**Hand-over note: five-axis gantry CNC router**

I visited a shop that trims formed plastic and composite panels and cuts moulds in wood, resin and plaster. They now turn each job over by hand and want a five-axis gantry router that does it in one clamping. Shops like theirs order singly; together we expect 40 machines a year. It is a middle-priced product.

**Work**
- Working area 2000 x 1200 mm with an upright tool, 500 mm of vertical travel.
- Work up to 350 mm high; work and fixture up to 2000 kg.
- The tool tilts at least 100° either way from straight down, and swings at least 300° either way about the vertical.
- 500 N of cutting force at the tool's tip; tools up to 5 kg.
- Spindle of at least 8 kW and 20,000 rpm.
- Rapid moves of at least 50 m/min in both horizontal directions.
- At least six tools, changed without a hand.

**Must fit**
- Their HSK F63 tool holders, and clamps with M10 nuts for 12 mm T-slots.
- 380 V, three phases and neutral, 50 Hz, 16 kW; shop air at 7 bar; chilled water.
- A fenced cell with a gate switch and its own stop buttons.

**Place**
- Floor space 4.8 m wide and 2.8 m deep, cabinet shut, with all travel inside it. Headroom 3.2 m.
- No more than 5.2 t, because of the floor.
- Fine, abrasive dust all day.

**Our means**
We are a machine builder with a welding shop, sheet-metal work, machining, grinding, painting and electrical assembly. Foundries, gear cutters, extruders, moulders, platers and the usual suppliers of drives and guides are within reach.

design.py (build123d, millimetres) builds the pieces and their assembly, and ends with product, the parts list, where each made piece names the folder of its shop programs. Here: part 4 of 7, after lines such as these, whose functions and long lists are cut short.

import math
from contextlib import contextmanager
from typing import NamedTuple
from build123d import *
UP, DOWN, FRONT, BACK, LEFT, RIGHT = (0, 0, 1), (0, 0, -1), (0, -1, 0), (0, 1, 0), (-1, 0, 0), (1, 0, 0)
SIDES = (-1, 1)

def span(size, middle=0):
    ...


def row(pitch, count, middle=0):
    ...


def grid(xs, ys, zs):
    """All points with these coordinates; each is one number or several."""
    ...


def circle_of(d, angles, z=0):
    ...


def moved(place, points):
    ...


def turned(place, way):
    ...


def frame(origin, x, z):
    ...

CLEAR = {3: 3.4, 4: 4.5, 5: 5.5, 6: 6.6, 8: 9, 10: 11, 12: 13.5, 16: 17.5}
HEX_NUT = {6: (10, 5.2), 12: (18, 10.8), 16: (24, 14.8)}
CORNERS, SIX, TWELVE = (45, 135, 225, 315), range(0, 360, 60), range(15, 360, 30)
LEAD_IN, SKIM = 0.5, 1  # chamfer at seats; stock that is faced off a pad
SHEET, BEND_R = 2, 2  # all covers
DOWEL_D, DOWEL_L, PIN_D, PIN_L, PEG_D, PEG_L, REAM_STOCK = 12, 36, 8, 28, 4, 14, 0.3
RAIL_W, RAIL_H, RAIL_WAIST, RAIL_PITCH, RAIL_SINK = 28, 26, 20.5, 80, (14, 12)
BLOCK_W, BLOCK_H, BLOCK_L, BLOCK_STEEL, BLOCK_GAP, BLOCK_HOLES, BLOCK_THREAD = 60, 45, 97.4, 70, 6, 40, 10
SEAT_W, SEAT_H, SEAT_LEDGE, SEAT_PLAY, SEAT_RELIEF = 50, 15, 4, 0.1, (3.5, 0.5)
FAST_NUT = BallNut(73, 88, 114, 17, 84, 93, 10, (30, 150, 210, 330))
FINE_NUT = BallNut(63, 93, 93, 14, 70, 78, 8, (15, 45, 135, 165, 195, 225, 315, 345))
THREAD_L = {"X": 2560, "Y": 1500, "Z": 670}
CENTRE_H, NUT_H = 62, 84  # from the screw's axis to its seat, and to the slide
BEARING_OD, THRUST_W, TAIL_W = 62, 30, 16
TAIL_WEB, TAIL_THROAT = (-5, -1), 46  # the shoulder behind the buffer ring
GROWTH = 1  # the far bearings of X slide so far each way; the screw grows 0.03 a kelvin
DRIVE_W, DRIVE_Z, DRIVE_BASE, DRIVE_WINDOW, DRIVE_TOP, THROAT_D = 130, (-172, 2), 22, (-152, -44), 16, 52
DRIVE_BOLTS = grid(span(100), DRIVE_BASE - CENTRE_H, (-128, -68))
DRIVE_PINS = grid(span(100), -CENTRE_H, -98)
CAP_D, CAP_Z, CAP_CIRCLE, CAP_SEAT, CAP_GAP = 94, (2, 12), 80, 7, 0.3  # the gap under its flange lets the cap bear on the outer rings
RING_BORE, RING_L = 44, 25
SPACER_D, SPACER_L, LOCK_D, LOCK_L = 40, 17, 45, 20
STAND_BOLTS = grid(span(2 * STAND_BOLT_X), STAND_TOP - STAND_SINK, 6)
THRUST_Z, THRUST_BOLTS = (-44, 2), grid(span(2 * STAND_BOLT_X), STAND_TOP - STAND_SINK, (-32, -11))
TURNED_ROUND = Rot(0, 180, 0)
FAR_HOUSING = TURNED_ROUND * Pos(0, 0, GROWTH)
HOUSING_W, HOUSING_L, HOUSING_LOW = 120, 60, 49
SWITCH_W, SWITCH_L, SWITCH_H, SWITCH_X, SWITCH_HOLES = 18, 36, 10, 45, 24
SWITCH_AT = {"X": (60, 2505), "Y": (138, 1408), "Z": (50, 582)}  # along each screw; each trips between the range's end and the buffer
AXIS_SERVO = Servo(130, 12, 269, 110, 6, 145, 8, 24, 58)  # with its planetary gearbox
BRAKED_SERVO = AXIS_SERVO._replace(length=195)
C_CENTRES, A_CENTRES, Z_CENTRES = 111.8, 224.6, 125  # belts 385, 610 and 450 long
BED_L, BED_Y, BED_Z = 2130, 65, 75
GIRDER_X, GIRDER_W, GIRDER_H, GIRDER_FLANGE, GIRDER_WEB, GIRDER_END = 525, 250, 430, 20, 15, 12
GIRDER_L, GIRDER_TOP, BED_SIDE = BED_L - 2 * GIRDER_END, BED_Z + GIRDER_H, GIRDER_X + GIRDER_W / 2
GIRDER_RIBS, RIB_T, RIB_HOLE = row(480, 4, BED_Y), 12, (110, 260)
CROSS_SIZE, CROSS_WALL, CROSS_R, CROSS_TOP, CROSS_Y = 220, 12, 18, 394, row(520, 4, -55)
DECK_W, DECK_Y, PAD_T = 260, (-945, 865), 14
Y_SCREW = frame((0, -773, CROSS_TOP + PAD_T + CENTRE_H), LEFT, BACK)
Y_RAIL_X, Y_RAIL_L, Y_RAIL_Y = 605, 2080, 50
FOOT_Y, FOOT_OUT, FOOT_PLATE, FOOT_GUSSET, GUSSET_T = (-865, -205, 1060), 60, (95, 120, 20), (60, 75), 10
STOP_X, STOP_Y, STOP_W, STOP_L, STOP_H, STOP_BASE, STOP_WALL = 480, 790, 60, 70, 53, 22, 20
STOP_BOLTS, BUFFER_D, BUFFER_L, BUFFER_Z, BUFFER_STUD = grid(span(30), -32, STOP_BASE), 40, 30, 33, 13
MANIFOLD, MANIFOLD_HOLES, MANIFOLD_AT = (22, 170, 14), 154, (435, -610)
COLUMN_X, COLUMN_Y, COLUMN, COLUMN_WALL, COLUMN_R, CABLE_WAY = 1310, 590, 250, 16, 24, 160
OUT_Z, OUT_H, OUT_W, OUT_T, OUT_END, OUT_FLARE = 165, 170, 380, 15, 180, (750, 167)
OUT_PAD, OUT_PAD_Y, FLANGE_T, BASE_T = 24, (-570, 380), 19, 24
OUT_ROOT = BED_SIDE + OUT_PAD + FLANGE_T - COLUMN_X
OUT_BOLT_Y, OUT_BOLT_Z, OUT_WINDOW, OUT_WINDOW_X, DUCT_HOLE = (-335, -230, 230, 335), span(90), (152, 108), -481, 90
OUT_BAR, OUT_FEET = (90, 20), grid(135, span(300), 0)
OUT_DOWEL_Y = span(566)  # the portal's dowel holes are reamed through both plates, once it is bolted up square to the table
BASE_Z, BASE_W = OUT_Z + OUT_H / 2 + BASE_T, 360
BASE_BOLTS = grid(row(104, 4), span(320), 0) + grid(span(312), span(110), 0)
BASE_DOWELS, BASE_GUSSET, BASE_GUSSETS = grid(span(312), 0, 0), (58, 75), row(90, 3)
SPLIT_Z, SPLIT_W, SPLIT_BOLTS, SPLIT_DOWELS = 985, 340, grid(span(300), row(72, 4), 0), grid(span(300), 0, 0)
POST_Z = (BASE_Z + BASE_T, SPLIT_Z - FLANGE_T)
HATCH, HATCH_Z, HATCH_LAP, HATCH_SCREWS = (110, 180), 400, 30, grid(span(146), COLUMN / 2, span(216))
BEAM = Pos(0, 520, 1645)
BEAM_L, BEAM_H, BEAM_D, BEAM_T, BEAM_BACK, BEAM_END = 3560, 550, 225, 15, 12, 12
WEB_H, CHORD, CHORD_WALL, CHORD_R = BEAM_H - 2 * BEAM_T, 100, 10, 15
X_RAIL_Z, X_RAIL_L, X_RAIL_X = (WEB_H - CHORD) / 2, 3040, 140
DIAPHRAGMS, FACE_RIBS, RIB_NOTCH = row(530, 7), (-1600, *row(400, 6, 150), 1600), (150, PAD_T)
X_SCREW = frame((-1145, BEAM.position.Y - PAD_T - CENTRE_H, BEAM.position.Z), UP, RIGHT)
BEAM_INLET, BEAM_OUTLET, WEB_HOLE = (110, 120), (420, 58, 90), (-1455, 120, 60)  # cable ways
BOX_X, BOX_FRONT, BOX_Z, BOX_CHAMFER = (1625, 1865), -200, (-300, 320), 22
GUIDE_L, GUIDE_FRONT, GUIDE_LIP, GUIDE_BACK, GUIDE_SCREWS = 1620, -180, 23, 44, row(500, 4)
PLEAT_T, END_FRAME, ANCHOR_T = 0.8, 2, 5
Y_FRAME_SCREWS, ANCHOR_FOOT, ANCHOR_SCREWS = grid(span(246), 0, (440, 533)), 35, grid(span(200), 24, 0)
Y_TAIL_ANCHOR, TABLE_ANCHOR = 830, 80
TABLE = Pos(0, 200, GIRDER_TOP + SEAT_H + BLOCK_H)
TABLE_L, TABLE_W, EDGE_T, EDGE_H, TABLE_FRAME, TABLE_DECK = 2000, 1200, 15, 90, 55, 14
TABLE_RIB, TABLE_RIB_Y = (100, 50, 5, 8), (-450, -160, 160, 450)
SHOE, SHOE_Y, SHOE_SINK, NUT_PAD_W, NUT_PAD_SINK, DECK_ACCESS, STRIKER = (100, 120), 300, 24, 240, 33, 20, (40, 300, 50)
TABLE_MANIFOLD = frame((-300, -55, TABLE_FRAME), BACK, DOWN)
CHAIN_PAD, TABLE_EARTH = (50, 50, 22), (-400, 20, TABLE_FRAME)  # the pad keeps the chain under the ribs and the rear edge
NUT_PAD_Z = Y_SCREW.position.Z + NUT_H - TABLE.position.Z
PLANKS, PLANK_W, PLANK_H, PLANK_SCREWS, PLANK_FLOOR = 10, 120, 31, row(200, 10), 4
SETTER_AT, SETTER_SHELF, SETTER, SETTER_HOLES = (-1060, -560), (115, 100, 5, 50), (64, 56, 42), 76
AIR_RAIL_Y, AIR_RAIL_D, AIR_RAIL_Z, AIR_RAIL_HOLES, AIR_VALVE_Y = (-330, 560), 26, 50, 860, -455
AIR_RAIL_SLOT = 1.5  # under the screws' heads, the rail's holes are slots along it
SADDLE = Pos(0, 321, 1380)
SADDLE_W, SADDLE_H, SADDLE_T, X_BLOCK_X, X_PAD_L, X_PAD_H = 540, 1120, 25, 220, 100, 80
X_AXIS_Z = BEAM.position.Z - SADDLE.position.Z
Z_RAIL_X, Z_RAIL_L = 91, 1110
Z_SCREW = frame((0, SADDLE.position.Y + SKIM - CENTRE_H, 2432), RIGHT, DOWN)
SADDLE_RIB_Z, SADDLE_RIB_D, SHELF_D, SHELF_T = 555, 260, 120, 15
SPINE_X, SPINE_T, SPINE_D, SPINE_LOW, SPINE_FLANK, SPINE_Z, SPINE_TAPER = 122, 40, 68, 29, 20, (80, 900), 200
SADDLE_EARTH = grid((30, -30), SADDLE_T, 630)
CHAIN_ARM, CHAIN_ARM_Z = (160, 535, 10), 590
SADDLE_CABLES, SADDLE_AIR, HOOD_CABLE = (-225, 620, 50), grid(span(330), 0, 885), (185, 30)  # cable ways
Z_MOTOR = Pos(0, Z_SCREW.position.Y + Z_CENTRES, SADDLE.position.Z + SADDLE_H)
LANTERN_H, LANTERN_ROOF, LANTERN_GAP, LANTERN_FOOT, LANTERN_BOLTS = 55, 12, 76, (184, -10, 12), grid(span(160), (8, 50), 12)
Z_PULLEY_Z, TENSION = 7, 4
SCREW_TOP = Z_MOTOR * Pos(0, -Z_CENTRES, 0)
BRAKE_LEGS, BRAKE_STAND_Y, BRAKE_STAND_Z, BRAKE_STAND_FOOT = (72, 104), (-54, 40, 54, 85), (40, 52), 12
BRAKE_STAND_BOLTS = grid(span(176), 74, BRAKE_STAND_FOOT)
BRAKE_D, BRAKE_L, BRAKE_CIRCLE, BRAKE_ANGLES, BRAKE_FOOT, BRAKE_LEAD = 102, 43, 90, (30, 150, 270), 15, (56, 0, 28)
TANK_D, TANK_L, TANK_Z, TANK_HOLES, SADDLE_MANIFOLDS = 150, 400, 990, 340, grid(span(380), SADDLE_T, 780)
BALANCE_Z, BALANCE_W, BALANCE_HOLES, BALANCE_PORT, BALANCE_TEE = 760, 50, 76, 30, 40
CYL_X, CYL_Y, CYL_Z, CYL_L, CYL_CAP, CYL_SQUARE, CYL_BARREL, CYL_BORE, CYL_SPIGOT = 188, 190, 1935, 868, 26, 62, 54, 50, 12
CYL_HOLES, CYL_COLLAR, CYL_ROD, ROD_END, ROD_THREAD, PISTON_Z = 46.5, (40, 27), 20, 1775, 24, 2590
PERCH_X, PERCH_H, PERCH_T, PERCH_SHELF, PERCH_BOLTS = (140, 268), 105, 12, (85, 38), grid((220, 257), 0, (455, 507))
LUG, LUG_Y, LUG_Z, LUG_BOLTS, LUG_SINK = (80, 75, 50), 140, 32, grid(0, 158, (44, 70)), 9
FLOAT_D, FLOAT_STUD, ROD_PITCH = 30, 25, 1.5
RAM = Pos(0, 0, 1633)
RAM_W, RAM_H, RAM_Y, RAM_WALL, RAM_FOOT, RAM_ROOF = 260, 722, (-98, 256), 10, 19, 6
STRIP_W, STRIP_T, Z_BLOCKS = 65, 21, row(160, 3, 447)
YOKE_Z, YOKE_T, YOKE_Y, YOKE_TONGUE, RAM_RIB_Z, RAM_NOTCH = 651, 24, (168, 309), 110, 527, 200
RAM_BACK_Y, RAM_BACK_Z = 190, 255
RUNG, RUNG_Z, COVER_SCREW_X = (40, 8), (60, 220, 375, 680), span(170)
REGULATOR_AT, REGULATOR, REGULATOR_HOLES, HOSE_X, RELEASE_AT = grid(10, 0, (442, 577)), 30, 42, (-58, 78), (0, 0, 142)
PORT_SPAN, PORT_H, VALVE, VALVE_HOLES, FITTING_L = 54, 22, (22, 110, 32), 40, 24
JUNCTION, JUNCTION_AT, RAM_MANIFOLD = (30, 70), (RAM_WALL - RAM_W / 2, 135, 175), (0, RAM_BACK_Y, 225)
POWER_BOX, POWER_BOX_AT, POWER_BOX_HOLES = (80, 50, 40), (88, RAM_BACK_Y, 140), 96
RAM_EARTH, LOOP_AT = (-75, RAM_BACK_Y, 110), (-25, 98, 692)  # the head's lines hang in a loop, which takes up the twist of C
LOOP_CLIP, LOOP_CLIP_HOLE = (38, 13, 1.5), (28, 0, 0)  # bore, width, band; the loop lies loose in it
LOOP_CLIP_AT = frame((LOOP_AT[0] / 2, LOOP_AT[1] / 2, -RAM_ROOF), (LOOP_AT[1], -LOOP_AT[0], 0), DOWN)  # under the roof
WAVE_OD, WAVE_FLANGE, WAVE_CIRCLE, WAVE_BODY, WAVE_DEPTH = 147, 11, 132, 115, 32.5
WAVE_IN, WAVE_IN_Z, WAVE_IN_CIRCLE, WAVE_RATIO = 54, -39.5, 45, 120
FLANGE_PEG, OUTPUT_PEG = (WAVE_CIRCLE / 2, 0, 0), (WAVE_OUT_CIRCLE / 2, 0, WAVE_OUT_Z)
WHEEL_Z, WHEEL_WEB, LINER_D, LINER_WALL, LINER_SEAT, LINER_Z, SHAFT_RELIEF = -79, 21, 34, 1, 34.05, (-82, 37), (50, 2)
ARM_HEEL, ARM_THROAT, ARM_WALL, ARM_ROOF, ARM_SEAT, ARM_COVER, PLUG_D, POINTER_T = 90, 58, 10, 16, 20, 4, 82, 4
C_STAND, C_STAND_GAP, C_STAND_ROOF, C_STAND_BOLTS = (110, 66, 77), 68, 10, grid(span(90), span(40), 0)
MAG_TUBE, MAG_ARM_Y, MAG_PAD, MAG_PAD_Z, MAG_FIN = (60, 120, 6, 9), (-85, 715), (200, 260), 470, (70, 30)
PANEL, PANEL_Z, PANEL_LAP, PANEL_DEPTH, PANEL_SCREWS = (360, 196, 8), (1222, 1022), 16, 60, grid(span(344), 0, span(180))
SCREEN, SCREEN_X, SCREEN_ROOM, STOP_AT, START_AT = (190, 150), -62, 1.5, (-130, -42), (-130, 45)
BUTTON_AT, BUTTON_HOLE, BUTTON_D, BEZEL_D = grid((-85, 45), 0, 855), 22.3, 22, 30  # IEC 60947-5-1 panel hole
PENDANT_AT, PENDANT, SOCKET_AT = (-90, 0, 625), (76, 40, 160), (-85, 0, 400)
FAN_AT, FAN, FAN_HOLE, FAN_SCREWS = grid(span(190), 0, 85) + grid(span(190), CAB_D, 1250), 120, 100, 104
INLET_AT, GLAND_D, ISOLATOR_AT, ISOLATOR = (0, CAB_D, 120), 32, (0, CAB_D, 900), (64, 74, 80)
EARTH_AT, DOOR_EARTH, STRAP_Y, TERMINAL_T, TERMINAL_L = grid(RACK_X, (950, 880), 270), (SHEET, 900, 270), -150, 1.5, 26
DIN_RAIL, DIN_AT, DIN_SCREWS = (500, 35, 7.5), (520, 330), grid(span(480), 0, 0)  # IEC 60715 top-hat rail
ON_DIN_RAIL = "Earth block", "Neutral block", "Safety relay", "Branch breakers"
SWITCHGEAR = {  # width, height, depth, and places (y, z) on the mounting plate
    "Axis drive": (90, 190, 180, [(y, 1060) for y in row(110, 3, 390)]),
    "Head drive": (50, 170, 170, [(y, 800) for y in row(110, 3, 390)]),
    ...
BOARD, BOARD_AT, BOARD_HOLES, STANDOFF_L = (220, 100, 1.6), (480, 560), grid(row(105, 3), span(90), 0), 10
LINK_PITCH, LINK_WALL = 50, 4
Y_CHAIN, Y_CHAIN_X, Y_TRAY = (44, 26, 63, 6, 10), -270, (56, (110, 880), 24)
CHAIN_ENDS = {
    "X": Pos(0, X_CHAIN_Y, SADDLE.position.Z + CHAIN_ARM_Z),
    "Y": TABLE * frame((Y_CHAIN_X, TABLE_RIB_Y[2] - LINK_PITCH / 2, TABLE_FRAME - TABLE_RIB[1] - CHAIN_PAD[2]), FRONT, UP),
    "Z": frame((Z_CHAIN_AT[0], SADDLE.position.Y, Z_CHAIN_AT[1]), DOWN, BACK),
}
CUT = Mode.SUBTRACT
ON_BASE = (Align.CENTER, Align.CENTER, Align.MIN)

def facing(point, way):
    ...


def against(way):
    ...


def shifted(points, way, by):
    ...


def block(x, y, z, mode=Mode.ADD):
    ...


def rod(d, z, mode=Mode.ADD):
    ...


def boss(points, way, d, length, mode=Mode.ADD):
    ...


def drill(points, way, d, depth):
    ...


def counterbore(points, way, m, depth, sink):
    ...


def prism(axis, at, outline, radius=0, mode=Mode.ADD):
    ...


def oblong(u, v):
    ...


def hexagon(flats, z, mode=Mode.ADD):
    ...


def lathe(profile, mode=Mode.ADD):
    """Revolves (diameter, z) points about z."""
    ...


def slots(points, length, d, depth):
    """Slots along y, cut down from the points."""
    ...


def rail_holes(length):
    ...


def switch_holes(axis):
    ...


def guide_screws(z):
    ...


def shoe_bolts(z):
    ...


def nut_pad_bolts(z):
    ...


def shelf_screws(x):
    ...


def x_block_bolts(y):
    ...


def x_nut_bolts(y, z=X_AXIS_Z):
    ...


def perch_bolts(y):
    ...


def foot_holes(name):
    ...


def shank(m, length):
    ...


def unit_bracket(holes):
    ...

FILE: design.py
def make_balance_regulator():
    with BuildPart() as body:
        unit_bracket(BALANCE_HOLES)
        prism("z", (0, 2 * BALANCE_PORT), oblong(span(BALANCE_W), span(BALANCE_W)), 5)
        rod(38, (0, 100))
        rod(28, (0, 125))  # knob
        boss([(BALANCE_W / 2, 0, BALANCE_PORT + 8)], RIGHT, 40, 6)  # gauge
        boss([(0, 0, BALANCE_PORT)], FRONT, 14, BALANCE_TEE)
        boss([(-BALANCE_TEE / 2, -BALANCE_TEE, BALANCE_PORT)], RIGHT, 16, BALANCE_TEE)  # push-in tee
    return body.part


def make_air_valve():
    thick, long, wide = VALVE
    with BuildPart() as valve:
        block(span(wide), span(long * 0.6), (0, thick))
        block(span(thick), (0, long * 0.7), (0, thick))  # coil
        drill(grid(0, span(VALVE_HOLES), 0), UP, CLEAR[4], thick)
    return valve.part


def make_junction_box():
    with BuildPart() as box:
        prism("z", (0, VALVE[0]), oblong(span(JUNCTION[0]), span(JUNCTION[1])), 2)
        drill(grid(0, span(VALVE_HOLES), 0), UP, CLEAR[4], VALVE[0])
    return box.part


def make_power_box():
    with BuildPart() as box:
        unit_bracket(POWER_BOX_HOLES)
        prism("z", (0, POWER_BOX[2]), oblong(span(POWER_BOX[0]), span(POWER_BOX[1])), 4)
    return box.part


def make_loop_clip():
    bore, wide, band = LOOP_CLIP
    centre = (0, -wide / 2, bore / 2 + band)
    with BuildPart() as clip:
        boss([centre], BACK, bore + 2 * band, wide)
        block((0, LOOP_CLIP_HOLE[0] + wide / 2), span(wide), (0, 2 * band))
        drill([centre], BACK, bore, wide)
        drill([LOOP_CLIP_HOLE], UP, CLEAR[5], 2 * band)
    return clip.part


def make_valve_fitting():
    with BuildPart() as fitting:
        hexagon(17, (0, 8))
        rod(15, (8, FITTING_L))
        rod(6, (4, FITTING_L), CUT)
    return fitting.part


def make_air_rail():
    long = AIR_RAIL_Y[1] - AIR_RAIL_Y[0]
    with BuildPart() as pipe:
        prism("y", span(long), oblong(span(AIR_RAIL_D), (0, AIR_RAIL_D)), 8)
        drill([(0, 30 - long / 2, AIR_RAIL_D / 2)], BACK, AIR_RAIL_D - 8, long - 60)
        drill(grid(0, row(150, 6), AIR_RAIL_D), DOWN, 8, AIR_RAIL_D / 2)  # self-closing sockets for air clamps
        counterbore(grid(0, span(AIR_RAIL_HOLES), AIR_RAIL_D), DOWN, 5, AIR_RAIL_D, AIR_RAIL_D - 14)
        slots(grid(0, span(AIR_RAIL_HOLES), AIR_RAIL_D), AIR_RAIL_SLOT, CLEAR[5], AIR_RAIL_D)
    return pipe.part


def make_regulator():
    with BuildPart() as body:
        prism("z", (0, 2), oblong(span(REGULATOR_HOLES + 10), (10, REGULATOR * 0.7 + 5)), 3)
        prism("z", (0, REGULATOR + 8), oblong(span(REGULATOR), span(REGULATOR)), 5)
        boss([(0, 0, PORT_H)], BACK, 18, 30)
        boss([(0, 30, PORT_H)], BACK, 26, 24)  # knob
        boss([(-PORT_SPAN / 2, 0, PORT_H)], RIGHT, 12, PORT_SPAN)  # push-in fittings
        drill(grid(span(REGULATOR_HOLES), REGULATOR * 0.7, 0), UP, CLEAR[4], 2)
    return body.part


def make_regulator_gauge():
    with BuildPart() as gauge:
        lathe([(0, 0), (12, 0), (12, 10), (36, 10), (36, 30), (32, 30), (32, 28), (0, 28)])
    return gauge.part


# ======== Bought parts: controls; panel parts stand on z = 0 and face +z
def panel_body():
    wide, high, thick = PANEL
    prism("z", (0, thick), oblong(span(wide), span(high)), 5)
    block(span(wide - 2 * PANEL_LAP), span(high - 2 * PANEL_LAP), (-PANEL_DEPTH, 0))
    drill([(x, z, 0) for x, _, z in PANEL_SCREWS], UP, CLEAR[4], thick)


def round_screen(margin):
    return span(SCREEN[0] + 2 * margin, SCREEN_X), span(SCREEN[1] + 2 * margin)


def make_control():
    with BuildPart() as unit:
        panel_body()
        block(*round_screen(SCREEN_ROOM), (PANEL[2] - 4, PANEL[2]), CUT)
    return unit.part


def make_screen_gasket():
    with BuildPart() as gasket:
        block(*round_screen(SCREEN_ROOM + 0.3), (PANEL[2] - 4.2, PANEL[2]))  # squeezed by a sixth
        block(*round_screen(0), (PANEL[2] - 3, PANEL[2] - 1), CUT)
        block(*round_screen(-5), (0, PANEL[2]), CUT)
    return gasket.part


def make_control_screen():
    with BuildPart() as glass:
        block(*round_screen(0), (PANEL[2] - 3, PANEL[2] - 1))
    return glass.part


def keypad(x, pitch, columns, rows):
    with BuildPart() as pad:
        block(span(pitch * columns, x), span(pitch * rows), (PANEL[2], PANEL[2] + 0.5))
        with Locations((x, 0, PANEL[2])):
            with GridLocations(pitch, pitch, columns, rows):
                Box(0.7 * pitch, 0.7 * pitch, 2.5, align=ON_BASE)
    return pad.part


def make_control_keys():
    return keypad(105, 19, 5, 8)


def make_operator_panel():
    with BuildPart() as unit:
        panel_body()
        boss([(*at, PANEL[2]) for at in (STOP_AT, START_AT)], UP, BEZEL_D, 10)
        boss(grid(-70, span(80), PANEL[2]), UP, 26, 16)  # feed and speed overrides
    return unit.part


def make_operator_keys():
    return keypad(60, 26, 7, 5)


def make_stop_button():
    with BuildPart() as head:
        lathe([(0, 0), (20, 0), (20, 9), (40, 11), (40, 20), (30, 26), (0, 28)])
    return head.part


def make_push_button():
    with BuildPart() as body:
        rod(BEZEL_D, (0, 10))
        rod(BUTTON_D, (-40, 0))
    return body.part


def button_cap():
    with BuildPart() as cap:
        rod(BUTTON_D, (0, 4))
        fillet(cap.edges().sort_by(Axis.Z)[-1], 1.5)
    return cap.part


def make_green_cap():
    return button_cap()


def make_red_cap():
    return button_cap()


def make_start_cap():
    return button_cap()


def make_panel_nut():
    with BuildPart() as nut:
        hexagon(BUTTON_D + 5, (-6, 0))
        rod(BUTTON_D, (-6, 0), CUT)
    return nut.part


def make_pendant_gland():
    with BuildPart() as gland:
        lathe([(8, -18), (BUTTON_D, -18), (BUTTON_D, 0), (BEZEL_D, 0), (BEZEL_D, 14), (16, 30), (8, 30)])
    return gland.part


def make_guard_socket():
    with BuildPart() as socket:
        lathe([(0, -25), (BUTTON_D, -25), (BUTTON_D, 0), (BEZEL_D, 0), (BEZEL_D, 4), (BUTTON_D, 4), (BUTTON_D, 16), (16, 16), (16, 4), (0, 4)])
        block(span(3), (6, 9), (4, 16))  # key
    return socket.part


def make_mains_gland():
    with BuildPart() as gland:
        hexagon(GLAND_D + 8, (0, 8))
        lathe([(0, -14), (GLAND_D, -14), (GLAND_D, 8), (GLAND_D + 6, 8), (GLAND_D + 6, 26), (GLAND_D - 4, 34), (0, 34)])
        rod(20, (-14, 34), CUT)
    return gland.part


def make_gland_nut():
    with BuildPart() as nut:
        hexagon(GLAND_D + 8, (-6, 0))
        rod(GLAND_D, (-6, 0), CUT)
    return nut.part


def make_pendant():
    wide, thick, high = PENDANT
    with BuildPart() as pendant:
        prism("z", (0, 2), oblong(span(30), span(high + 36)), 5)  # its holster, from which it lifts out; drawn as one with it
        prism("z", (2, thick), oblong(span(wide), span(high)), 14)
        boss([(0, -35, thick)], UP, 60, 16)
        boss([(18, -35, thick + 16)], UP, 10, 14)
        boss(grid(span(36), 45, thick), UP, 20, 14)
        boss([(20, high / 2, thick / 2 + 2)], BACK, 14, 10)
        boss([(20, high / 2 + 10, thick / 2 + 2)], BACK, 26, 10)  # stop button
        block((wide / 2, wide / 2 + 5), span(50), (12, 30))  # enabling switch
        drill(grid(0, span(high + 20), 0), UP, CLEAR[4], 2)
    return pendant.part


def make_filter_fan():
    with BuildPart() as fan:
        prism("z", (0, 8), oblong(span(FAN), span(FAN)), 6)
        rod(FAN_HOLE - 2, (-38, 0))
        rod(FAN_HOLE - 8, (-38, 4), CUT)
        rod(40, (-34, 4))
        with Locations((0, 0, -18)):
            with PolarLocations(30, 7):
                Box(26, 22, 1.5, rotation=(35, 0, 0))
        with Locations((0, 0, 4)):
            with GridLocations(44, 10, 2, 9):
                Box(40, 5, 4, align=ON_BASE, mode=CUT)
        drill(grid(span(FAN_SCREWS), span(FAN_SCREWS), 0), UP, CLEAR[4], 8)
    return fan.part

def switchgear(name):
    """The outside of a unit in the cabinet; the drives' and the inverter's own heat sinks and fans aren't drawn"""
    wide, high, deep, _ = SWITCHGEAR[name]
    with BuildPart() as unit:
        block(span(wide), span(high), (3, deep))
        if name in ON_DIN_RAIL:
            _, hat, top = DIN_RAIL
            block(span(wide), span(hat - 4), (0, top), CUT)
            block(span(wide), span(hat), (top - 1, top), CUT)
        else:
            block(span(wide), span(high + 30), (0, 3))
            drill(foot_holes(name), UP, CLEAR[4], 3)
        for s in SIDES:  # terminal steps
            block(span(wide), (s * high / 2, s * (high / 2 - 18)), (deep - 25, deep), CUT)
            drill(grid(row(12, int(wide / 14)), s * high / 2, deep - 35), (0, -s, 0), 6, 8)
        block(span(wide * 0.6), span(high * 0.2, high * 0.1), (deep - 1, deep), CUT)
    return unit.part


def make_din_rail():
    long, wide, high = DIN_RAIL
    with BuildPart() as top_hat:
        block(span(long), span(wide - 8), (0, high))
        block(span(long), span(wide), (high - 1, high))
        block(span(long), span(wide - 10), (1, high), CUT)
        drill(DIN_SCREWS, UP, CLEAR[4], 1)
    return top_hat.part


def make_main_switch():
    wide, high, deep = ISOLATOR
    with BuildPart() as body:
        prism("z", (-deep, -SHEET), oblong(span(wide), span(high)), 4)
        rod(BUTTON_D, (-18, 0), CUT)
    return body.part


def make_main_switch_handle():
    with BuildPart() as handle:
        prism("z", (0, 6), oblong(span(ISOLATOR[0]), span(ISOLATOR[0])), 6)
        rod(54, (0, 16))
        prism("z", (0, 34), oblong(span(12), span(50)), 4)
        rod(BUTTON_D, (-16, 0))
    return handle.part


def make_standoff():
    with BuildPart() as post:
        hexagon(5.5, (0, STANDOFF_L))
        shank(3, 6)
        rod(3, (STANDOFF_L - 7, STANDOFF_L), CUT)
    return post.part


def make_earth_terminal():
    with BuildPart() as lug:
        rod(14, (0, TERMINAL_T))
        block((0, TERMINAL_L), span(8), (0, TERMINAL_T))
        boss([(TERMINAL_L, 0, 4)], LEFT, 7.5, 12)
        rod(CLEAR[6], (0, TERMINAL_T), CUT)
    return lug.part


def grommet(hole, wall):
    bore, lip = hole - 3, hole + 4
    with BuildPart() as ring:
        lathe([(bore, -wall - 1.5), (lip, -wall - 1.5), (lip, -wall), (hole, -wall), (hole, 0), (lip, 0), (lip, 1.5), (bore, 1.5)])
    return ring.part


def make_hole_plug():
    neck, grip = PLUG_D - 0.2, ARM_WALL + 0.2
    with BuildPart() as plug:
        lathe([(0, -1.5), (PLUG_D + 6, -1.5), (PLUG_D + 6, 0), (neck, 0), (neck, grip), (PLUG_D + 1, grip), (PLUG_D - 1, grip + 3), (PLUG_D - 3, grip + 3), (PLUG_D - 3, 0), (0, 0)])
    return plug.part


# ======== Bought parts: balance cylinders, which stand on their rod ends
FLOAT_Z = RAM.position.Z + LUG_Z + LUG[2]


def make_cylinder_barrel():
    with BuildPart() as barrel:
        rod(CYL_BARREL, (CYL_CAP, CYL_L - CYL_CAP))
        rod(CYL_BORE, (0, CYL_L), CUT)
    return barrel.part


def make_cylinder_head():
    with BuildPart() as head:
        prism("z", (0, CYL_CAP), oblong(span(CYL_SQUARE), span(CYL_SQUARE)), 8)
        rod(CYL_COLLAR[0], (-CYL_COLLAR[1], 0))
        rod(CYL_BORE, (0, CYL_CAP + CYL_SPIGOT))
        rod(CYL_ROD + 0.2, (-CYL_COLLAR[1], CYL_L), CUT)
        drill(grid(span(CYL_HOLES), span(CYL_HOLES), 0), UP, 8, 18)
        boss([(CYL_SQUARE / 2, 0, CYL_CAP / 2)], RIGHT, 16, 20)  # push-in elbow
        boss([(CYL_SQUARE / 2 + 11, 0, CYL_CAP / 2)], UP, 14, 26)
    return head.part


def make_cylinder_cap():
    with BuildPart() as cap:
        rod(CYL_BARREL + 2, (CYL_L - CYL_CAP, CYL_L))
        chamfer(cap.edges().sort_by(Axis.Z)[-1], 2)
        rod(CYL_BORE, (CYL_L - CYL_CAP - CYL_SPIGOT, CYL_L))
        rod(8, (0, CYL_L), CUT)  # breather
    return cap.part


def make_cylinder_rod():
    with BuildPart() as piston_rod:
        rod(CYL_ROD, (0, PISTON_Z - ROD_END))
        rod(CYL_BORE - 0.2, span(30, PISTON_Z - ROD_END))
        shank(16, ROD_THREAD)
    return piston_rod.part


def make_floating_joint():
    top = ROD_END - FLOAT_Z
    with BuildPart() as joint:
        hexagon(HEX_NUT[16][0], (0, top))
        rod(FLOAT_D, (10, top - 14))
        shank(16, FLOAT_STUD)
        rod(16, (top - ROD_THREAD - 3, top), CUT)
    return joint.part


# ======== Where each copy stands, on which body, and in which order it goes in
PLACES, EARTHS, BODIES, JOINS, OPEN_STEPS = {}, {}, {"frame": []}, [], [[]]


def copy_of(body, piece, place):
    PLACES.setdefault(piece, []).append(place)
    BODIES.setdefault(body, []).append(f"{piece}-{len(PLACES[piece])}")
    return BODIES[body][-1]


def step(names, way, travel):
    OPEN_STEPS[-1].append({"put": names, "from": list(way), "travel": travel} if OPEN_STEPS[-1] else {"put": names})
    return names


def put(body, piece, places, way=UP, travel=300, **joined):
    """One step. A keyword names a join, and the copies that each new one is joined to."""
    names = [copy_of(body, piece, place) for place in (places if isinstance(places, list) else [places])]
    JOINS.extend([name, other, how] for how, others in joined.items() for name in names for other in others)
    return step(names, way, travel)


def put_unit(parts, way, travel=300):
    """The parts (body, piece, place) of one bought unit, in one step."""
    return step([copy_of(*part) for part in parts], way, travel)


def singly(path=None):
    """Splits the last step into one for each copy; path(position) gives the moves from its place outward."""
    last = OPEN_STEPS[-1].pop()
    for name in last["put"]:
        piece, number = name.rsplit("-", 1)
        OPEN_STEPS[-1].append({"put": [name], "path": path(PLACES[piece][int(number) - 1].position)} if path else {**last, "put": [name]})


def put_belt(body, piece, place):
    OPEN_STEPS[-1].append({"put": [copy_of(body, piece, place)], "in_place": "wound"})


@contextmanager
def aside(name, way, travel=500):
    """A group that is built on its own, and then put in."""
    OPEN_STEPS.append([])
    yield
    steps, first = OPEN_STEPS.pop(), not OPEN_STEPS[-1]
    OPEN_STEPS[-1] += [{"group": name, "steps": steps}, {"put": ["@" + name]} if first else {"put": ["@" + name], "from": list(way), "travel": travel}]


def screws(body, m, length, place, points, way, kind="Cap"):
    """Points: where the heads bear; way: where they come from; both in the frame of place. All go in with thread locker."""
    return put(body, f"{kind} screw M{m}x{length}", [place * facing(p, way) for p in points], turned(place, way), length + 20)


def cover_screws(body, place, points, way, through=SHEET, m=5, length=10):
    return screws(body, m, length, place, shifted(points, way, through), way, "Button")


def fit_rail(body, piece, length, place):
    put(body, piece, place, turned(place, UP), 100)
    screws(body, 8, 25, place, grid(rail_holes(length), 0, RAIL_H - RAIL_SINK[1]), UP)


def fit_blocks(body, length, place, stations):
    for at in sorted(stations):
        put(body, "Guide block", place * Pos(at, 0, 0), turned(place, RIGHT), length / 2 - at + BLOCK_L)


def fit_servo(body, rotor_body, name, size, place, length):
    parts = put_unit([(body, f"{name} motor", place), (rotor_body, f"{name} rotor", place)], turned(place, DOWN), size.shaft_l + 20)
    screws(body, size.screw, length, place, circle_of(size.circle, CORNERS, -size.flange), DOWN)
    return parts


def fit_switches(body, axis, place):
    put(body, "Limit switch", [place * frame((SWITCH_X, -CENTRE_H, z), RIGHT, BACK) for z in SWITCH_AT[axis]], turned(place, BACK), 50)
    screws(body, 4, 16, place, shifted(switch_holes(axis), BACK, SWITCH_H - 4), BACK)


def fit_clinch_nuts(body, m, place, holes, inward, sheet):
    put(body, f"Clinch nut M{m}", [place * facing(p, inward) for p in shifted(holes, inward, SHEET)], inward, 20, press=sheet)


def fit_earth(name, body, place, wall=0):
    """A ring terminal on a patch of bare metal, with a screw of its own; a thin wall takes a nut."""
    EARTHS[name] = place
    put(body, "Earth terminal", place, turned(place, UP), 20)
    screws(body, 6, 12, place, [(0, 0, TERMINAL_T)], UP)
    if wall:
        put(body, "Nut M6", place * facing((0, 0, -wall), DOWN), turned(place, DOWN), 15)


def fit_pegs(body, place, points, way, host):
    put(body, "Head dowel", [place * facing(p, way) * Pos(0, 0, -PEG_L / 2) for p in points], turned(place, way), 20, press=host)


def fit_grommets(body, piece, place, holes, way):
    put(body, piece, [place * facing(p, way) for p in holes], way, 40)


def fit_manifold(body, place, path=None):
    put(body, "Oil manifold", place, turned(place, UP), 50)
    singly(path)
    screws(body, 5, 20, place, grid(0, span(MANIFOLD_HOLES), MANIFOLD[2]), UP)
    singly(path)


def fit_fixed_end(body, axis, place, housing, play=0):
    """A pair of bearings, back to back, preloaded by the lock nut. The cap clamps it in its housing, or leaves it that play each way."""
    turning, outward, inward = f"{axis} screw", turned(place, DOWN), turned(place, UP)
    lid = place * Pos(0, 0, max(play - CAP_GAP, 0))
    with aside(f"{axis} {housing.lower()}", outward, 300):
        put(body, housing, place * Pos(0, 0, play))
        put_unit([(turning, "Thrust bearing inner", place), (body, "Thrust bearing outer", place)], inward, 60)
        cap = put(body, "Bearing cap", lid, inward, 40)
        screws(body, 6, 20, lid, circle_of(CAP_CIRCLE, CORNERS, CAP_Z[1]), UP)
        if axis != "Y":
            put(body, "Buffer ring", lid * Pos(0, 0, CAP_SEAT), inward, 40, glue=cap)
    put(turning, "Bearing spacer", place * Pos(0, 0, -THRUST_W - SPACER_L), outward, 200)
    put(turning, "Lock nut", place * Pos(0, 0, -THRUST_W - SPACER_L - LOCK_L), outward, 200)


def fit_loose_end(body, axis, end, way):
    with aside(f"{axis} tail housing", way, 300):
        stand = put(body, "Tail housing", end)
        put_unit([(f"{axis} screw", "Tail bearing inner", end), (body, "Tail bearing outer", end)], turned(end, UP), 60)
        if axis != "Y":
            put(body, "Buffer ring", end * Pos(0, 0, TAIL_WEB[0] - RING_L), turned(end, DOWN), 40, glue=stand)


def fit_circlip(axis, end):
    put(f"{axis} screw", "Circlip", end * Pos(0, 0, TAIL_W + 0.05), turned(end, UP), 30)


def bolt_screw_drive(axis, place):
    """Fastens the drive housing of X or Y to the frame, and couples the motor."""
    screws("frame", 10, 35, place, DRIVE_BOLTS, BACK)
    for pin in DRIVE_PINS:
        put("frame", "Housing dowel", place * facing(pin, BACK) * Pos(0, 0, -PAD_T + 2), turned(place, BACK), PIN_L + 12, press=[f"Drive housing-{len(PLACES['Drive housing'])}"])
        singly(lambda _: [turned(place, move) for move in ((0, PIN_L + 12, 0), (pin[0], 0, 0), (0, 200, 0))])
    coupling = put(f"{axis} screw", "Coupling", place, turned(place, DOWN), 120, clamp=[f"{axis} screw-1"])
    motor = fit_servo("frame", f"{axis} screw", "Axis", AXIS_SERVO, place * Pos(0, 0, DRIVE_Z[0]), 25)
    singly(lambda _: [turned(place, (0, 0, -AXIS_SERVO.length - 35))])
    JOINS.append([*coupling, motor[1], "clamp"])
    fit_switches("frame", axis, place)


def fit_feet(places, height):
    """Each foot goes in from below, with its nut at that height."""
    for place in places:
        with aside(f"foot {len(PLACES.get('Levelling foot', [])) + 1}", DOWN, 100):
            put("frame", "Levelling foot", place)
            put("frame", "Nut M16", place * Pos(0, 0, height - HEX_NUT[16][1]), UP, 100)


def on_side(s):
    """The column's frame on the left (-1) or right (1), with x outward."""
    return Pos(s * COLUMN_X, COLUMN_Y, 0) * Rot(0, 0, 90 - 90 * s)


def flipped(s):
    return Rot(0, 90 - 90 * s, 0)


def y_rail(s):
    return frame((s * Y_RAIL_X, Y_RAIL_Y, GIRDER_TOP + SEAT_H), BACK, UP)


def weld_bed():
    inner, middle, out = [], BED_Z + GIRDER_H / 2, (GIRDER_H - GIRDER_FLANGE) / 2
    for s in SIDES:
        girder = Pos(s * GIRDER_X, BED_Y, middle)
        with aside(f"girder {s:+}", (s, 0, 0)):
            bottom = put("frame", "Girder bottom", girder * Pos(0, 0, -out))
            ribs = put("frame", "Girder rib", [Pos(s * GIRDER_X, y, middle) for y in GIRDER_RIBS], weld=bottom)
            webs = [put("frame", "Girder web", girder * Pos(k * s * (GIRDER_W - GIRDER_WEB) / 2, 0, 0), (k * s, 0, 0), weld=bottom + ribs)[0] for k in SIDES]
            top = put("frame", "Girder top", girder * Pos(0, 0, out) * flipped(s), weld=webs)
            for k in SIDES:
                put("frame", "Girder end", girder * Pos(0, k * (BED_L - GIRDER_END) / 2, 0), (0, k, 0), weld=webs)
            put("frame", "Y rail seat", y_rail(s) * Pos(0, 0, -SEAT_H) * Rot(0, 0, 90 + 90 * s), weld=top)
            put("frame", "Outrigger pad", Pos(s * BED_SIDE, COLUMN_Y, OUT_Z) * flipped(s), (s, 0, 0), weld=webs[1:])
            for y in FOOT_Y:
                foot = Pos(s * BED_SIDE, y, BED_Z) * Rot(0, 0, 90 - 90 * s)
                plate = put("frame", "Foot plate", foot, (s, 0, 0), weld=bottom)
                put("frame", "Foot gusset", [foot * Pos(0, dy, FOOT_PLATE[2]) for dy in span(FOOT_PLATE[1] - GUSSET_T)], (s, 0, 0), weld=plate + webs[1:])
        inner.append(webs[0])
    members = [Pos(0, y, CROSS_TOP - CROSS_SIZE / 2) for y in CROSS_Y]
    tubes = put("frame", "Front member", members[0], UP, 400, weld=inner) + put("frame", "Cross member", members[1:], UP, 400, weld=inner)
    put("frame", "Screw deck", Pos(0, 0, CROSS_TOP), weld=tubes)
    put("frame", "Y chain tray", Pos(Y_CHAIN_X, 0, CROSS_TOP), weld=tubes[2:])
    feet = [Pos(p) for p in grid(span(2 * (BED_SIDE + FOOT_OUT)), FOOT_Y, 0)]
    fit_feet(feet, BED_Z)
    put("frame", "Nut M16", [p * Pos(0, 0, BED_Z + FOOT_PLATE[2]) for p in feet], UP, 100)


def fit_column(s):
    side, out, axis, skin = on_side(s), (s, 0, 0), Pos(s * COLUMN_X, COLUMN_Y, 0), (OUT_H - OUT_T) / 2
    box = side * Pos(0, 0, OUT_Z)
    with aside(f"outrigger {s:+}", out):
        bottom = put("frame", "Outrigger plate", box * Pos(0, 0, -skin))
        webs = put("frame", "Outrigger web", [box * Pos(0, y, 0) for y in span(OUT_W - OUT_T)], weld=bottom)
        put("frame", "Outrigger cap", box * Pos(OUT_END, 0, 0), out, weld=webs)
        top = put("frame", "Outrigger plate", box * Pos(0, 0, skin), weld=webs)
        put("frame", "Outrigger flange", box * Pos(OUT_ROOT, 0, 0), against(out), weld=bottom + top)
        pad = put("frame", "Column pad", axis * Pos(0, 0, BASE_Z) * Rot(180, 0, 0), weld=top)
        put("frame", "Foot bar", box * Pos(0, 0, -OUT_H / 2), DOWN, weld=bottom)
        fit_feet([side * Pos(at) for at in OUT_FEET], OUT_Z - OUT_H / 2 - OUT_BAR[1])
    screws("frame", 16, 40, box, grid(OUT_ROOT, OUT_BOLT_Y, OUT_BOLT_Z), RIGHT)
    put("frame", "Column dowel", [box * facing(p, RIGHT) for p in grid(OUT_ROOT - FLANGE_T - DOWEL_L / 2, OUT_DOWEL_Y, 0)], out, 60, press=[f"Outrigger pad-{SIDES.index(s) + 1}"])
    with aside(f"column {s:+}", UP):
        base = put("frame", "Column base", axis * Pos(0, 0, BASE_Z))
        post = put("frame", "Column post", axis * Pos(0, 0, POST_Z[0]), weld=base)
        for k in SIDES:
            put("frame", "Column gusset", [axis * Rot(0, 0, 90 - 90 * k) * Pos(x, COLUMN / 2, POST_Z[0]) for x in BASE_GUSSETS], (0, k, 0), weld=base + post)
        put("frame", "Column flange", axis * Pos(0, 0, SPLIT_Z) * Rot(180, 0, 0), weld=post)
        if s > 0:
            put("frame", "Carousel pad", axis * Pos(COLUMN / 2, 0, MAG_PAD_Z), RIGHT, weld=post)
    screws("frame", 16, 45, axis * Pos(0, 0, POST_Z[0]), BASE_BOLTS, UP)
    singly()
    put("frame", "Column dowel", [axis * Pos(p) * Pos(0, 0, BASE_Z - DOWEL_L / 2) for p in BASE_DOWELS], UP, 60, press=pad)
    hatch = axis * Pos(0, 0, POST_Z[0] + HATCH_Z)
    put("frame", "Access plate", hatch * Pos(0, COLUMN / 2, 0), BACK)
    cover_screws("frame", hatch, HATCH_SCREWS, BACK)


def build_screw_set(axis, place, slide, station):
    """The ball screw of X or Y with its nut housing at that station."""
    nut, end = place * Pos(0, 0, station - HOUSING_L / 2), place * Pos(0, 0, THREAD_L[axis])
    with aside(f"{axis} screw set", turned(place, BACK)):
        put_unit([(f"{axis} screw", f"{axis} screw", place), (slide, f"{axis} nut", nut)], UP)
        put(slide, "Nut housing", place * Pos(0, 0, station), turned(place, UP), THREAD_L[axis] - station + 100)
        screws(slide, 10, 35, nut, circle_of(FAST_NUT.circle, FAST_NUT.angles, -FAST_NUT.thick), DOWN)
        fit_fixed_end("frame", axis, place, "Drive housing")
        if axis == "X":
            fit_fixed_end("frame", axis, end * TURNED_ROUND, "Far housing", GROWTH)
        else:
            fit_loose_end("frame", axis, end, turned(place, UP))
            fit_circlip(axis, end)
    bolt_screw_drive(axis, place)
    screws("frame", 10, 100, end, moved(FAR_HOUSING, THRUST_BOLTS) if axis == "X" else STAND_BOLTS, BACK)


def fit_y_axis():
    y = TABLE.position.Y
    for s in SIDES:
        fit_rail("frame", "Y rail", Y_RAIL_L, y_rail(s))
        fit_blocks("table", Y_RAIL_L, y_rail(s), span(2 * SHOE_Y, y - Y_RAIL_Y))
        for k in SIDES:
            stop = Pos(s * STOP_X, k * STOP_Y, GIRDER_TOP) * Rot(0, 0, 90 + 90 * k)
            put("frame", "Buffer bracket", stop, UP, 100)
            screws("frame", 12, 40, stop, STOP_BOLTS, UP)
            put("frame", "Buffer", stop * facing((0, 0, BUFFER_Z), BACK), (0, -k, 0), 30)
    fit_manifold("frame", Pos(*MANIFOLD_AT, GIRDER_TOP))
    build_screw_set("Y", Y_SCREW, "table", y - Y_SCREW.position.Y)


def fit_table():
    end_x, top = (TABLE_L + EDGE_T) / 2, TABLE_FRAME + TABLE_DECK
    with aside("table frame", UP):
        deck = put("table", "Table deck", TABLE * Pos(0, 0, TABLE_FRAME))
        put("table", "Table nut pad", TABLE, DOWN, weld=deck)
        put("table", "Table shoe", [TABLE * Pos(p) for p in grid(span(2 * Y_RAIL_X), span(2 * SHOE_Y), 0)], DOWN, weld=deck)
        ribs = put("table", "Table rib", [TABLE * Pos(0, y, TABLE_FRAME - TABLE_RIB[1] / 2) for y in TABLE_RIB_Y], DOWN, weld=deck)
        put("table", "Table striker", [TABLE * Pos(x, 0, TABLE_FRAME - TABLE_RIB[1] - STRIKER[2] / 2) for x in span(2 * STOP_X)], DOWN, weld=ribs[1:3])
        put("table", "Chain pad", CHAIN_ENDS["Y"] * Pos(-LINK_PITCH / 2, 0, 0), DOWN, weld=ribs[2:3])
        put("table", "Table left end", TABLE * Pos(-end_x, 0, 0), LEFT, weld=deck)  # ends and edges are welded from below
        put("table", "Table right end", TABLE * Pos(end_x, 0, 0), RIGHT, weld=deck)
        for s in SIDES:
            put("table", "Table edge", TABLE * Pos(0, s * (TABLE_W + EDGE_T) / 2, 0), (0, s, 0), weld=deck)
        for s in SIDES:
            anchor = TABLE * Pos(0, s * TABLE_ANCHOR, NUT_PAD_Z) * Rot(0, 0, 90 + 90 * s)
            put("table", "Y table anchor", anchor, DOWN)
            cover_screws("table", anchor, ANCHOR_SCREWS, DOWN, ANCHOR_T)
        fit_manifold("table", TABLE * TABLE_MANIFOLD)
        fit_earth("table", "table", TABLE * frame(TABLE_EARTH, RIGHT, DOWN))
        put("table", "Y energy chain", CHAIN_ENDS["Y"], DOWN)
        screws("table", 5, 10, CHAIN_ENDS["Y"], grid(-LINK_PITCH / 2, span(Y_CHAIN[0] / 2), -LINK_WALL), DOWN)
    screws("table", 8, 40, TABLE, shoe_bolts(TABLE_FRAME - SHOE_SINK), UP)
    screws("table", 10, 50, TABLE, nut_pad_bolts(TABLE_FRAME - NUT_PAD_SINK), UP)
    put("table", "T-slot plank", [TABLE * Pos(0, y, top) for y in row(PLANK_W, PLANKS)], UP, 100)
    screws("table", 6, 16, TABLE, grid(PLANK_SCREWS, row(PLANK_W, PLANKS), top + PLANK_FLOOR), UP)
    left, right = (TABLE * Pos(s * (TABLE_L / 2 + EDGE_T), 0, 0) for s in SIDES)
    put("table", "Setter shelf", left, LEFT)
    screws("table", 5, 16, left, shelf_screws(-SETTER_SHELF[2]), LEFT)
    put("table", "Tool setter", SETTER_PLACE)
    screws("table", 5, 10, SETTER_PLACE, grid(0, span(SETTER_HOLES), 5), UP)
    pipe = right * frame((0, sum(AIR_RAIL_Y) / 2, AIR_RAIL_Z), DOWN, RIGHT)
    put("table", "Air rail", pipe, RIGHT, 60)
    screws("table", 5, 25, pipe, grid(0, span(AIR_RAIL_HOLES), 14), UP)
    fit_valve("table", right * frame((0, AIR_VALVE_Y, AIR_RAIL_Z), UP, RIGHT))


SETTER_PLACE = TABLE * Pos(SETTER_AT[0], SETTER_AT[1] + 10, EDGE_H + SETTER_SHELF[2])


def fit_valve(body, place):
    ports = [(body, "Valve fitting", place * facing((s * VALVE[2] / 2, -8, VALVE[0] / 2), (s, 0, 0))) for s in SIDES]
    put_unit([(body, "Air valve", place), *ports], turned(place, UP), 60)
    screws(body, 4, 30, place, grid(0, span(VALVE_HOLES), VALVE[0]), UP)


def x_rail(s):
    return BEAM * frame((X_RAIL_X, -CHORD - SEAT_H, s * X_RAIL_Z), RIGHT, FRONT)


def fit_beam():
    skin = (BEAM_H - BEAM_T) / 2
    with aside("beam", UP):
        bottom = put("frame", "Beam bottom", BEAM * Pos(0, 0, -skin))
        web = put("frame", "Beam web", BEAM, weld=bottom)
        put("frame", "Beam diaphragm", [BEAM * Pos(x, 0, 0) for x in DIAPHRAGMS], BACK, weld=bottom + web)
        back = put("frame", "Beam back", BEAM, BACK, weld=bottom)
        top = put("frame", "Beam top", BEAM * Pos(0, 0, skin), weld=web + back)
        chords = [put("frame", "Beam chord", BEAM * Pos(0, -CHORD / 2, s * X_RAIL_Z), FRONT, weld=web + flange)[0] for s, flange in zip(SIDES, (bottom, top))]
        put("frame", "X drive pad", X_SCREW, FRONT, weld=web)
        put("frame", "X tail pad", X_SCREW * Pos(0, 0, THREAD_L["X"]), FRONT, weld=web)
        put("frame", "Beam rib", [BEAM * Pos(x, 0, 0) for x in FACE_RIBS], FRONT, weld=web)
        for s, chord in zip(SIDES, chords):
            under = [chord]
            for x in span(X_RAIL_L / 2):
                under += put("frame", "X rail seat", x_rail(s) * Pos(x, 0, -SEAT_H) * Rot(0, 0, 180), FRONT, weld=under)
            put("frame", "Beam end", BEAM * Pos(s * (BEAM_L + BEAM_END) / 2, 0, 0), (s, 0, 0), weld=bottom + top)
            stub = put("frame", "Column stub", Pos(s * COLUMN_X, COLUMN_Y, SPLIT_Z + FLANGE_T), DOWN, weld=bottom)
            put("frame", "Column flange", Pos(s * COLUMN_X, COLUMN_Y, SPLIT_Z), DOWN, weld=stub)
    for k, s in enumerate(SIDES, 1):
        joint = Pos(s * COLUMN_X, COLUMN_Y, SPLIT_Z)
        screws("frame", 12, 55, joint * Pos(0, 0, FLANGE_T), SPLIT_BOLTS, UP)
        put("frame", "Nut M12", [joint * Pos(p) * Pos(0, 0, -FLANGE_T - HEX_NUT[12][1]) for p in SPLIT_BOLTS], DOWN, 40)
        put("frame", "Column dowel", [joint * Pos(p) * Pos(0, 0, -DOWEL_L / 2) for p in SPLIT_DOWELS], UP, 60, press=[f"Column flange-{k}"])
        fit_rail("frame", "X rail", X_RAIL_L, x_rail(s))
        fit_blocks("saddle", X_RAIL_L, x_rail(s), span(2 * X_BLOCK_X, -X_RAIL_X))
    fit_grommets("frame", "Web grommet", BEAM, [(WEB_HOLE[0], 0, WEB_HOLE[1])], FRONT)
    build_screw_set("X", X_SCREW, "saddle", -X_SCREW.position.X)
    put("frame", "Bellows guide", [BEAM * Pos(x, 0, BOX_Z[0]) for x in span(GUIDE_L)], FRONT, 60)
    cover_screws("frame", BEAM, guide_screws((BEAM_T - BEAM_H) / 2), FRONT)


SADDLE_BACK = SADDLE * Pos(0, SADDLE_T, 0)


def z_rail(s):
    return SADDLE * frame((s * Z_RAIL_X, SKIM, SADDLE_H / 2), UP, FRONT)


def fit_saddle():
    with aside("saddle", FRONT):
        plate = put("saddle", "Saddle plate", SADDLE)
        pads = put("saddle", "Saddle block pad", [SADDLE_BACK * Pos(p) for p in grid(span(2 * X_BLOCK_X), 0, span(2 * X_RAIL_Z, X_AXIS_Z))], BACK, weld=plate)
        put("saddle", "Saddle nut pad", SADDLE_BACK * Pos(0, 0, X_AXIS_Z), BACK, weld=plate)
        put("saddle", "Chain arm", SADDLE_BACK * Pos(0, 0, CHAIN_ARM_Z), BACK, weld=plate)
        ribs = put("saddle", "Saddle rib", [SADDLE_BACK * Pos(x, 0, 0) for x in span(SADDLE_W - 2 * SHEET - GUSSET_T)], BACK, weld=plate)
        JOINS.extend([rib, pad, "weld"] for rib, pad in zip(ribs, pads[1::2]))
        put("saddle", "Saddle spine", [SADDLE_BACK * Pos(x, 0, 0) for x in span(2 * SPINE_X)], BACK, weld=plate)
        put("saddle", "Saddle shelf", SADDLE_BACK * Pos(0, 0, SADDLE_H), weld=plate + ribs)
    screws("saddle", 8, 40, SADDLE, x_block_bolts(8), FRONT)
    screws("saddle", 10, 45, SADDLE, x_nut_bolts(11), FRONT)
    for s in SIDES:
        fit_rail("saddle", "Z rail", Z_RAIL_L, z_rail(s))
        fit_blocks("ram", Z_RAIL_L, z_rail(s), [RAM.position.Z + z - z_rail(s).position.Z for z in Z_BLOCKS])
    fit_switches("saddle", "Z", Z_SCREW)
    fit_grommets("saddle", "Saddle grommet", SADDLE, SADDLE_AIR, FRONT)
    fit_grommets("saddle", "Chain grommet", SADDLE, [(SADDLE_CABLES[0], 0, SADDLE_CABLES[1])], FRONT)
    for name, at in zip(("saddle", "saddle to ram"), SADDLE_EARTH):
        fit_earth(name, "saddle", SADDLE * frame(at, UP, BACK))
    for at in SADDLE_MANIFOLDS:
        fit_manifold("saddle", SADDLE * frame(at, (math.copysign(1, at[0]), 0, 0), BACK))
    for piece, z, holes in (("Air tank", TANK_Z, TANK_HOLES), ("Balance regulator", BALANCE_Z, BALANCE_HOLES)):
        place = SADDLE_BACK * frame((0, 0, z), LEFT, BACK)
        put("saddle", piece, place, BACK)
        screws("saddle", 5, 10, place, grid(span(holes), 0, 3), UP)


POWER_BOX_PLACE = RAM * frame(POWER_BOX_AT, UP, FRONT)


def fit_ram():
    wall = (RAM_W - RAM_WALL) / 2
    with aside("ram", FRONT):
        foot = put("ram", "Ram foot", RAM)
        sides = put("ram", "Ram left", RAM * Pos(-wall, 0, 0), LEFT, weld=foot) + put("ram", "Ram right", RAM * Pos(wall, 0, 0), RIGHT, weld=foot)
        put("ram", "Ram rib", RAM * Pos(0, 0, RAM_RIB_Z), weld=sides)
        put("ram", "Ram yoke", RAM * Pos(0, 0, YOKE_Z), weld=sides)
        put("ram", "Ram roof", RAM * Pos(0, 0, RAM_H), weld=sides)
        put("ram", "Ram back", RAM * Pos(0, RAM_BACK_Y, 0), BACK, weld=sides + foot)
        put("ram", "Ram rung", [RAM * Pos(0, RAM_Y[0], z) for z in RUNG_Z], FRONT, weld=sides)
        for s, side in zip(SIDES, sides):
            put("ram", "Ram strip", RAM * Pos(s * Z_RAIL_X, RAM_Y[1], 0), BACK, weld=[side] + foot)
        junction = RAM * frame(JUNCTION_AT, DOWN, RIGHT)
        put("ram", "Junction box", junction, RIGHT, 40)
        screws("ram", 4, 30, junction, grid(0, span(VALVE_HOLES), VALVE[0]), UP)
        fit_manifold("ram", RAM * frame(RAM_MANIFOLD, DOWN, FRONT), lambda _: [(0, -50, 0), (0, 0, 60), (0, -300, 0)])
        put("ram", "Power box", POWER_BOX_PLACE, FRONT)
        screws("ram", 5, 10, POWER_BOX_PLACE, grid(span(POWER_BOX_HOLES), 0, 3), UP)
        fit_earth("ram", "ram", RAM * frame(RAM_EARTH, UP, FRONT))
        clip = RAM * Pos(0, 0, RAM_H) * LOOP_CLIP_AT
        put("ram", "Loop clip", clip, DOWN, 40)
        cover_screws("ram", clip, [LOOP_CLIP_HOLE], UP, 2 * LOOP_CLIP[2])
    screws("ram", 8, 30, RAM, [p for x in span(2 * Z_RAIL_X) for z in Z_BLOCKS for p in grid(span(BLOCK_HOLES, x), RAM_Y[1], span(BLOCK_HOLES, z))], FRONT)


def fit_z_drive():
    nut, end = Z_SCREW * Pos(0, 0, Z_SCREW.position.Z - RAM.position.Z - YOKE_Z - YOKE_T), Z_SCREW * Pos(0, 0, THREAD_L["Z"])
    fit_loose_end("saddle", "Z", end, FRONT)
    screws("saddle", 10, 100, end, STAND_BOLTS, BACK)
    fit_ram()
    put_unit([("Z screw", "Z screw", Z_SCREW), ("ram", "Z nut", nut)], UP, THREAD_L["Z"] + 150)
    fit_circlip("Z", end)
    screws("ram", 8, 30, nut, circle_of(FINE_NUT.circle, FINE_NUT.angles, -FINE_NUT.thick), DOWN)
    fit_fixed_end("saddle", "Z", Z_SCREW, "Thrust housing")
    screws("saddle", 10, 100, Z_SCREW, THRUST_BOLTS, BACK)
    wheel = Z_MOTOR * Pos(0, -Z_CENTRES, Z_PULLEY_Z) * Rot(0, 0, 90)
    put("Z screw", "Z screw pulley", wheel, UP, 120, clamp=["Z screw-1"])
    with aside("Z motor", UP):
        put("saddle", "Z motor stand", Z_MOTOR)
        motor = fit_servo("saddle", "Z rotor", "Z", BRAKED_SERVO, Z_SERVO, 25)
        put("Z rotor", "Z motor pulley", Z_MOTOR * Pos(0, 0, Z_PULLEY_Z), DOWN, 80, clamp=motor[1:])
    put_belt("saddle", "Z belt", wheel)  # open, 2500 above the floor
    screws("saddle", 8, 25, Z_MOTOR, LANTERN_BOLTS, UP)
    put("saddle", "Brake stand", SCREW_TOP, UP, 150)
    screws("saddle", 8, 25, SCREW_TOP, BRAKE_STAND_BOLTS, UP)
    brake = SCREW_TOP * Pos(0, 0, BRAKE_STAND_Z[1])
    parts = put_unit([("saddle", "Brake magnet", brake), ("Z screw", "Brake hub", brake)], UP, 100)
    JOINS.append([parts[1], "Z screw-1", "clamp"])
    screws("saddle", 5, 25, brake, circle_of(BRAKE_CIRCLE, BRAKE_ANGLES, BRAKE_FOOT), UP)

Z_SERVO = Z_MOTOR * frame((0, 0, LANTERN_H), BACK, DOWN)


def fit_cylinder(s):
    axis, out, face = Pos(s * CYL_X, CYL_Y, 0), (s, 0, 0), SADDLE.position.Y - PERCH_T
    lug = RAM * Pos(s * RAM_W / 2, 0, 0)
    put("ram", "Rod lug", lug * Pos(0, 0, LUG_Z + LUG[2] / 2) * flipped(s), out)
    screws("ram", 8, 80, lug, shifted(LUG_BOLTS, out, LUG[0] - LUG_SINK), out)
    put("ram", "Floating joint", axis * Pos(0, 0, FLOAT_Z), UP, 60)
    with aside(f"cylinder bracket {s:+}", out):
        plate = put("saddle", "Cylinder plate", SADDLE * Pos(0, -PERCH_T / 2, 0) * Rot(0, 0, 90 - 90 * s))
        shelf = put("saddle", "Cylinder shelf", axis * Pos(0, 0, CYL_Z - SHELF_T / 2) * flipped(s), FRONT, weld=plate)
        put("saddle", "Cylinder gusset", Pos(s * (PERCH_X[0] + GUSSET_T / 2), face, CYL_Z - SHELF_T), DOWN, weld=plate + shelf)
    screws("saddle", 8, 25, SADDLE, [p for p in perch_bolts(-PERCH_T) if p[0] * s > 0], FRONT)
    barrel = axis * Pos(0, 0, CYL_Z) * Rot(0, 0, 45 - 45 * s)
    tube, *ends, _ = put_unit([("saddle", f"Cylinder {part}", barrel) for part in ("barrel", "head", "cap")] + [("ram", "Cylinder rod", axis * Pos(0, 0, ROD_END))], UP)
    JOINS.extend([tube, end, "crimp"] for end in ends)  # as it is sold
    screws("saddle", 8, 30, barrel, grid(span(CYL_HOLES), span(CYL_HOLES), -SHELF_T), DOWN)


def fit_reducer(axis, body, output, place, host):
    """The reducer of C or A, with its pulley."""
    wheel = place * Pos(0, 0, WHEEL_Z)
    fit_pegs(body, place, [FLANGE_PEG], UP, host)
    with aside(f"{axis} reducer", turned(place, UP), 150):
        put_unit([(body, "Reducer housing", place), (output, "Reducer output", place), (f"{axis} input", "Reducer input", place)], UP)
        put(f"{axis} input", "Reducer pulley", wheel, turned(place, DOWN), 30)
        screws(f"{axis} input", 4, 25, place, circle_of(WAVE_IN_CIRCLE, SIX, WAVE_IN_Z - WHEEL_WEB), DOWN)
    screws(body, 5, 20, place, circle_of(WAVE_CIRCLE, TWELVE, WAVE_FLANGE), UP)
    return wheel


C_SERVO = RAM * frame((0, C_CENTRES, C_STAND[2]), LEFT, DOWN)
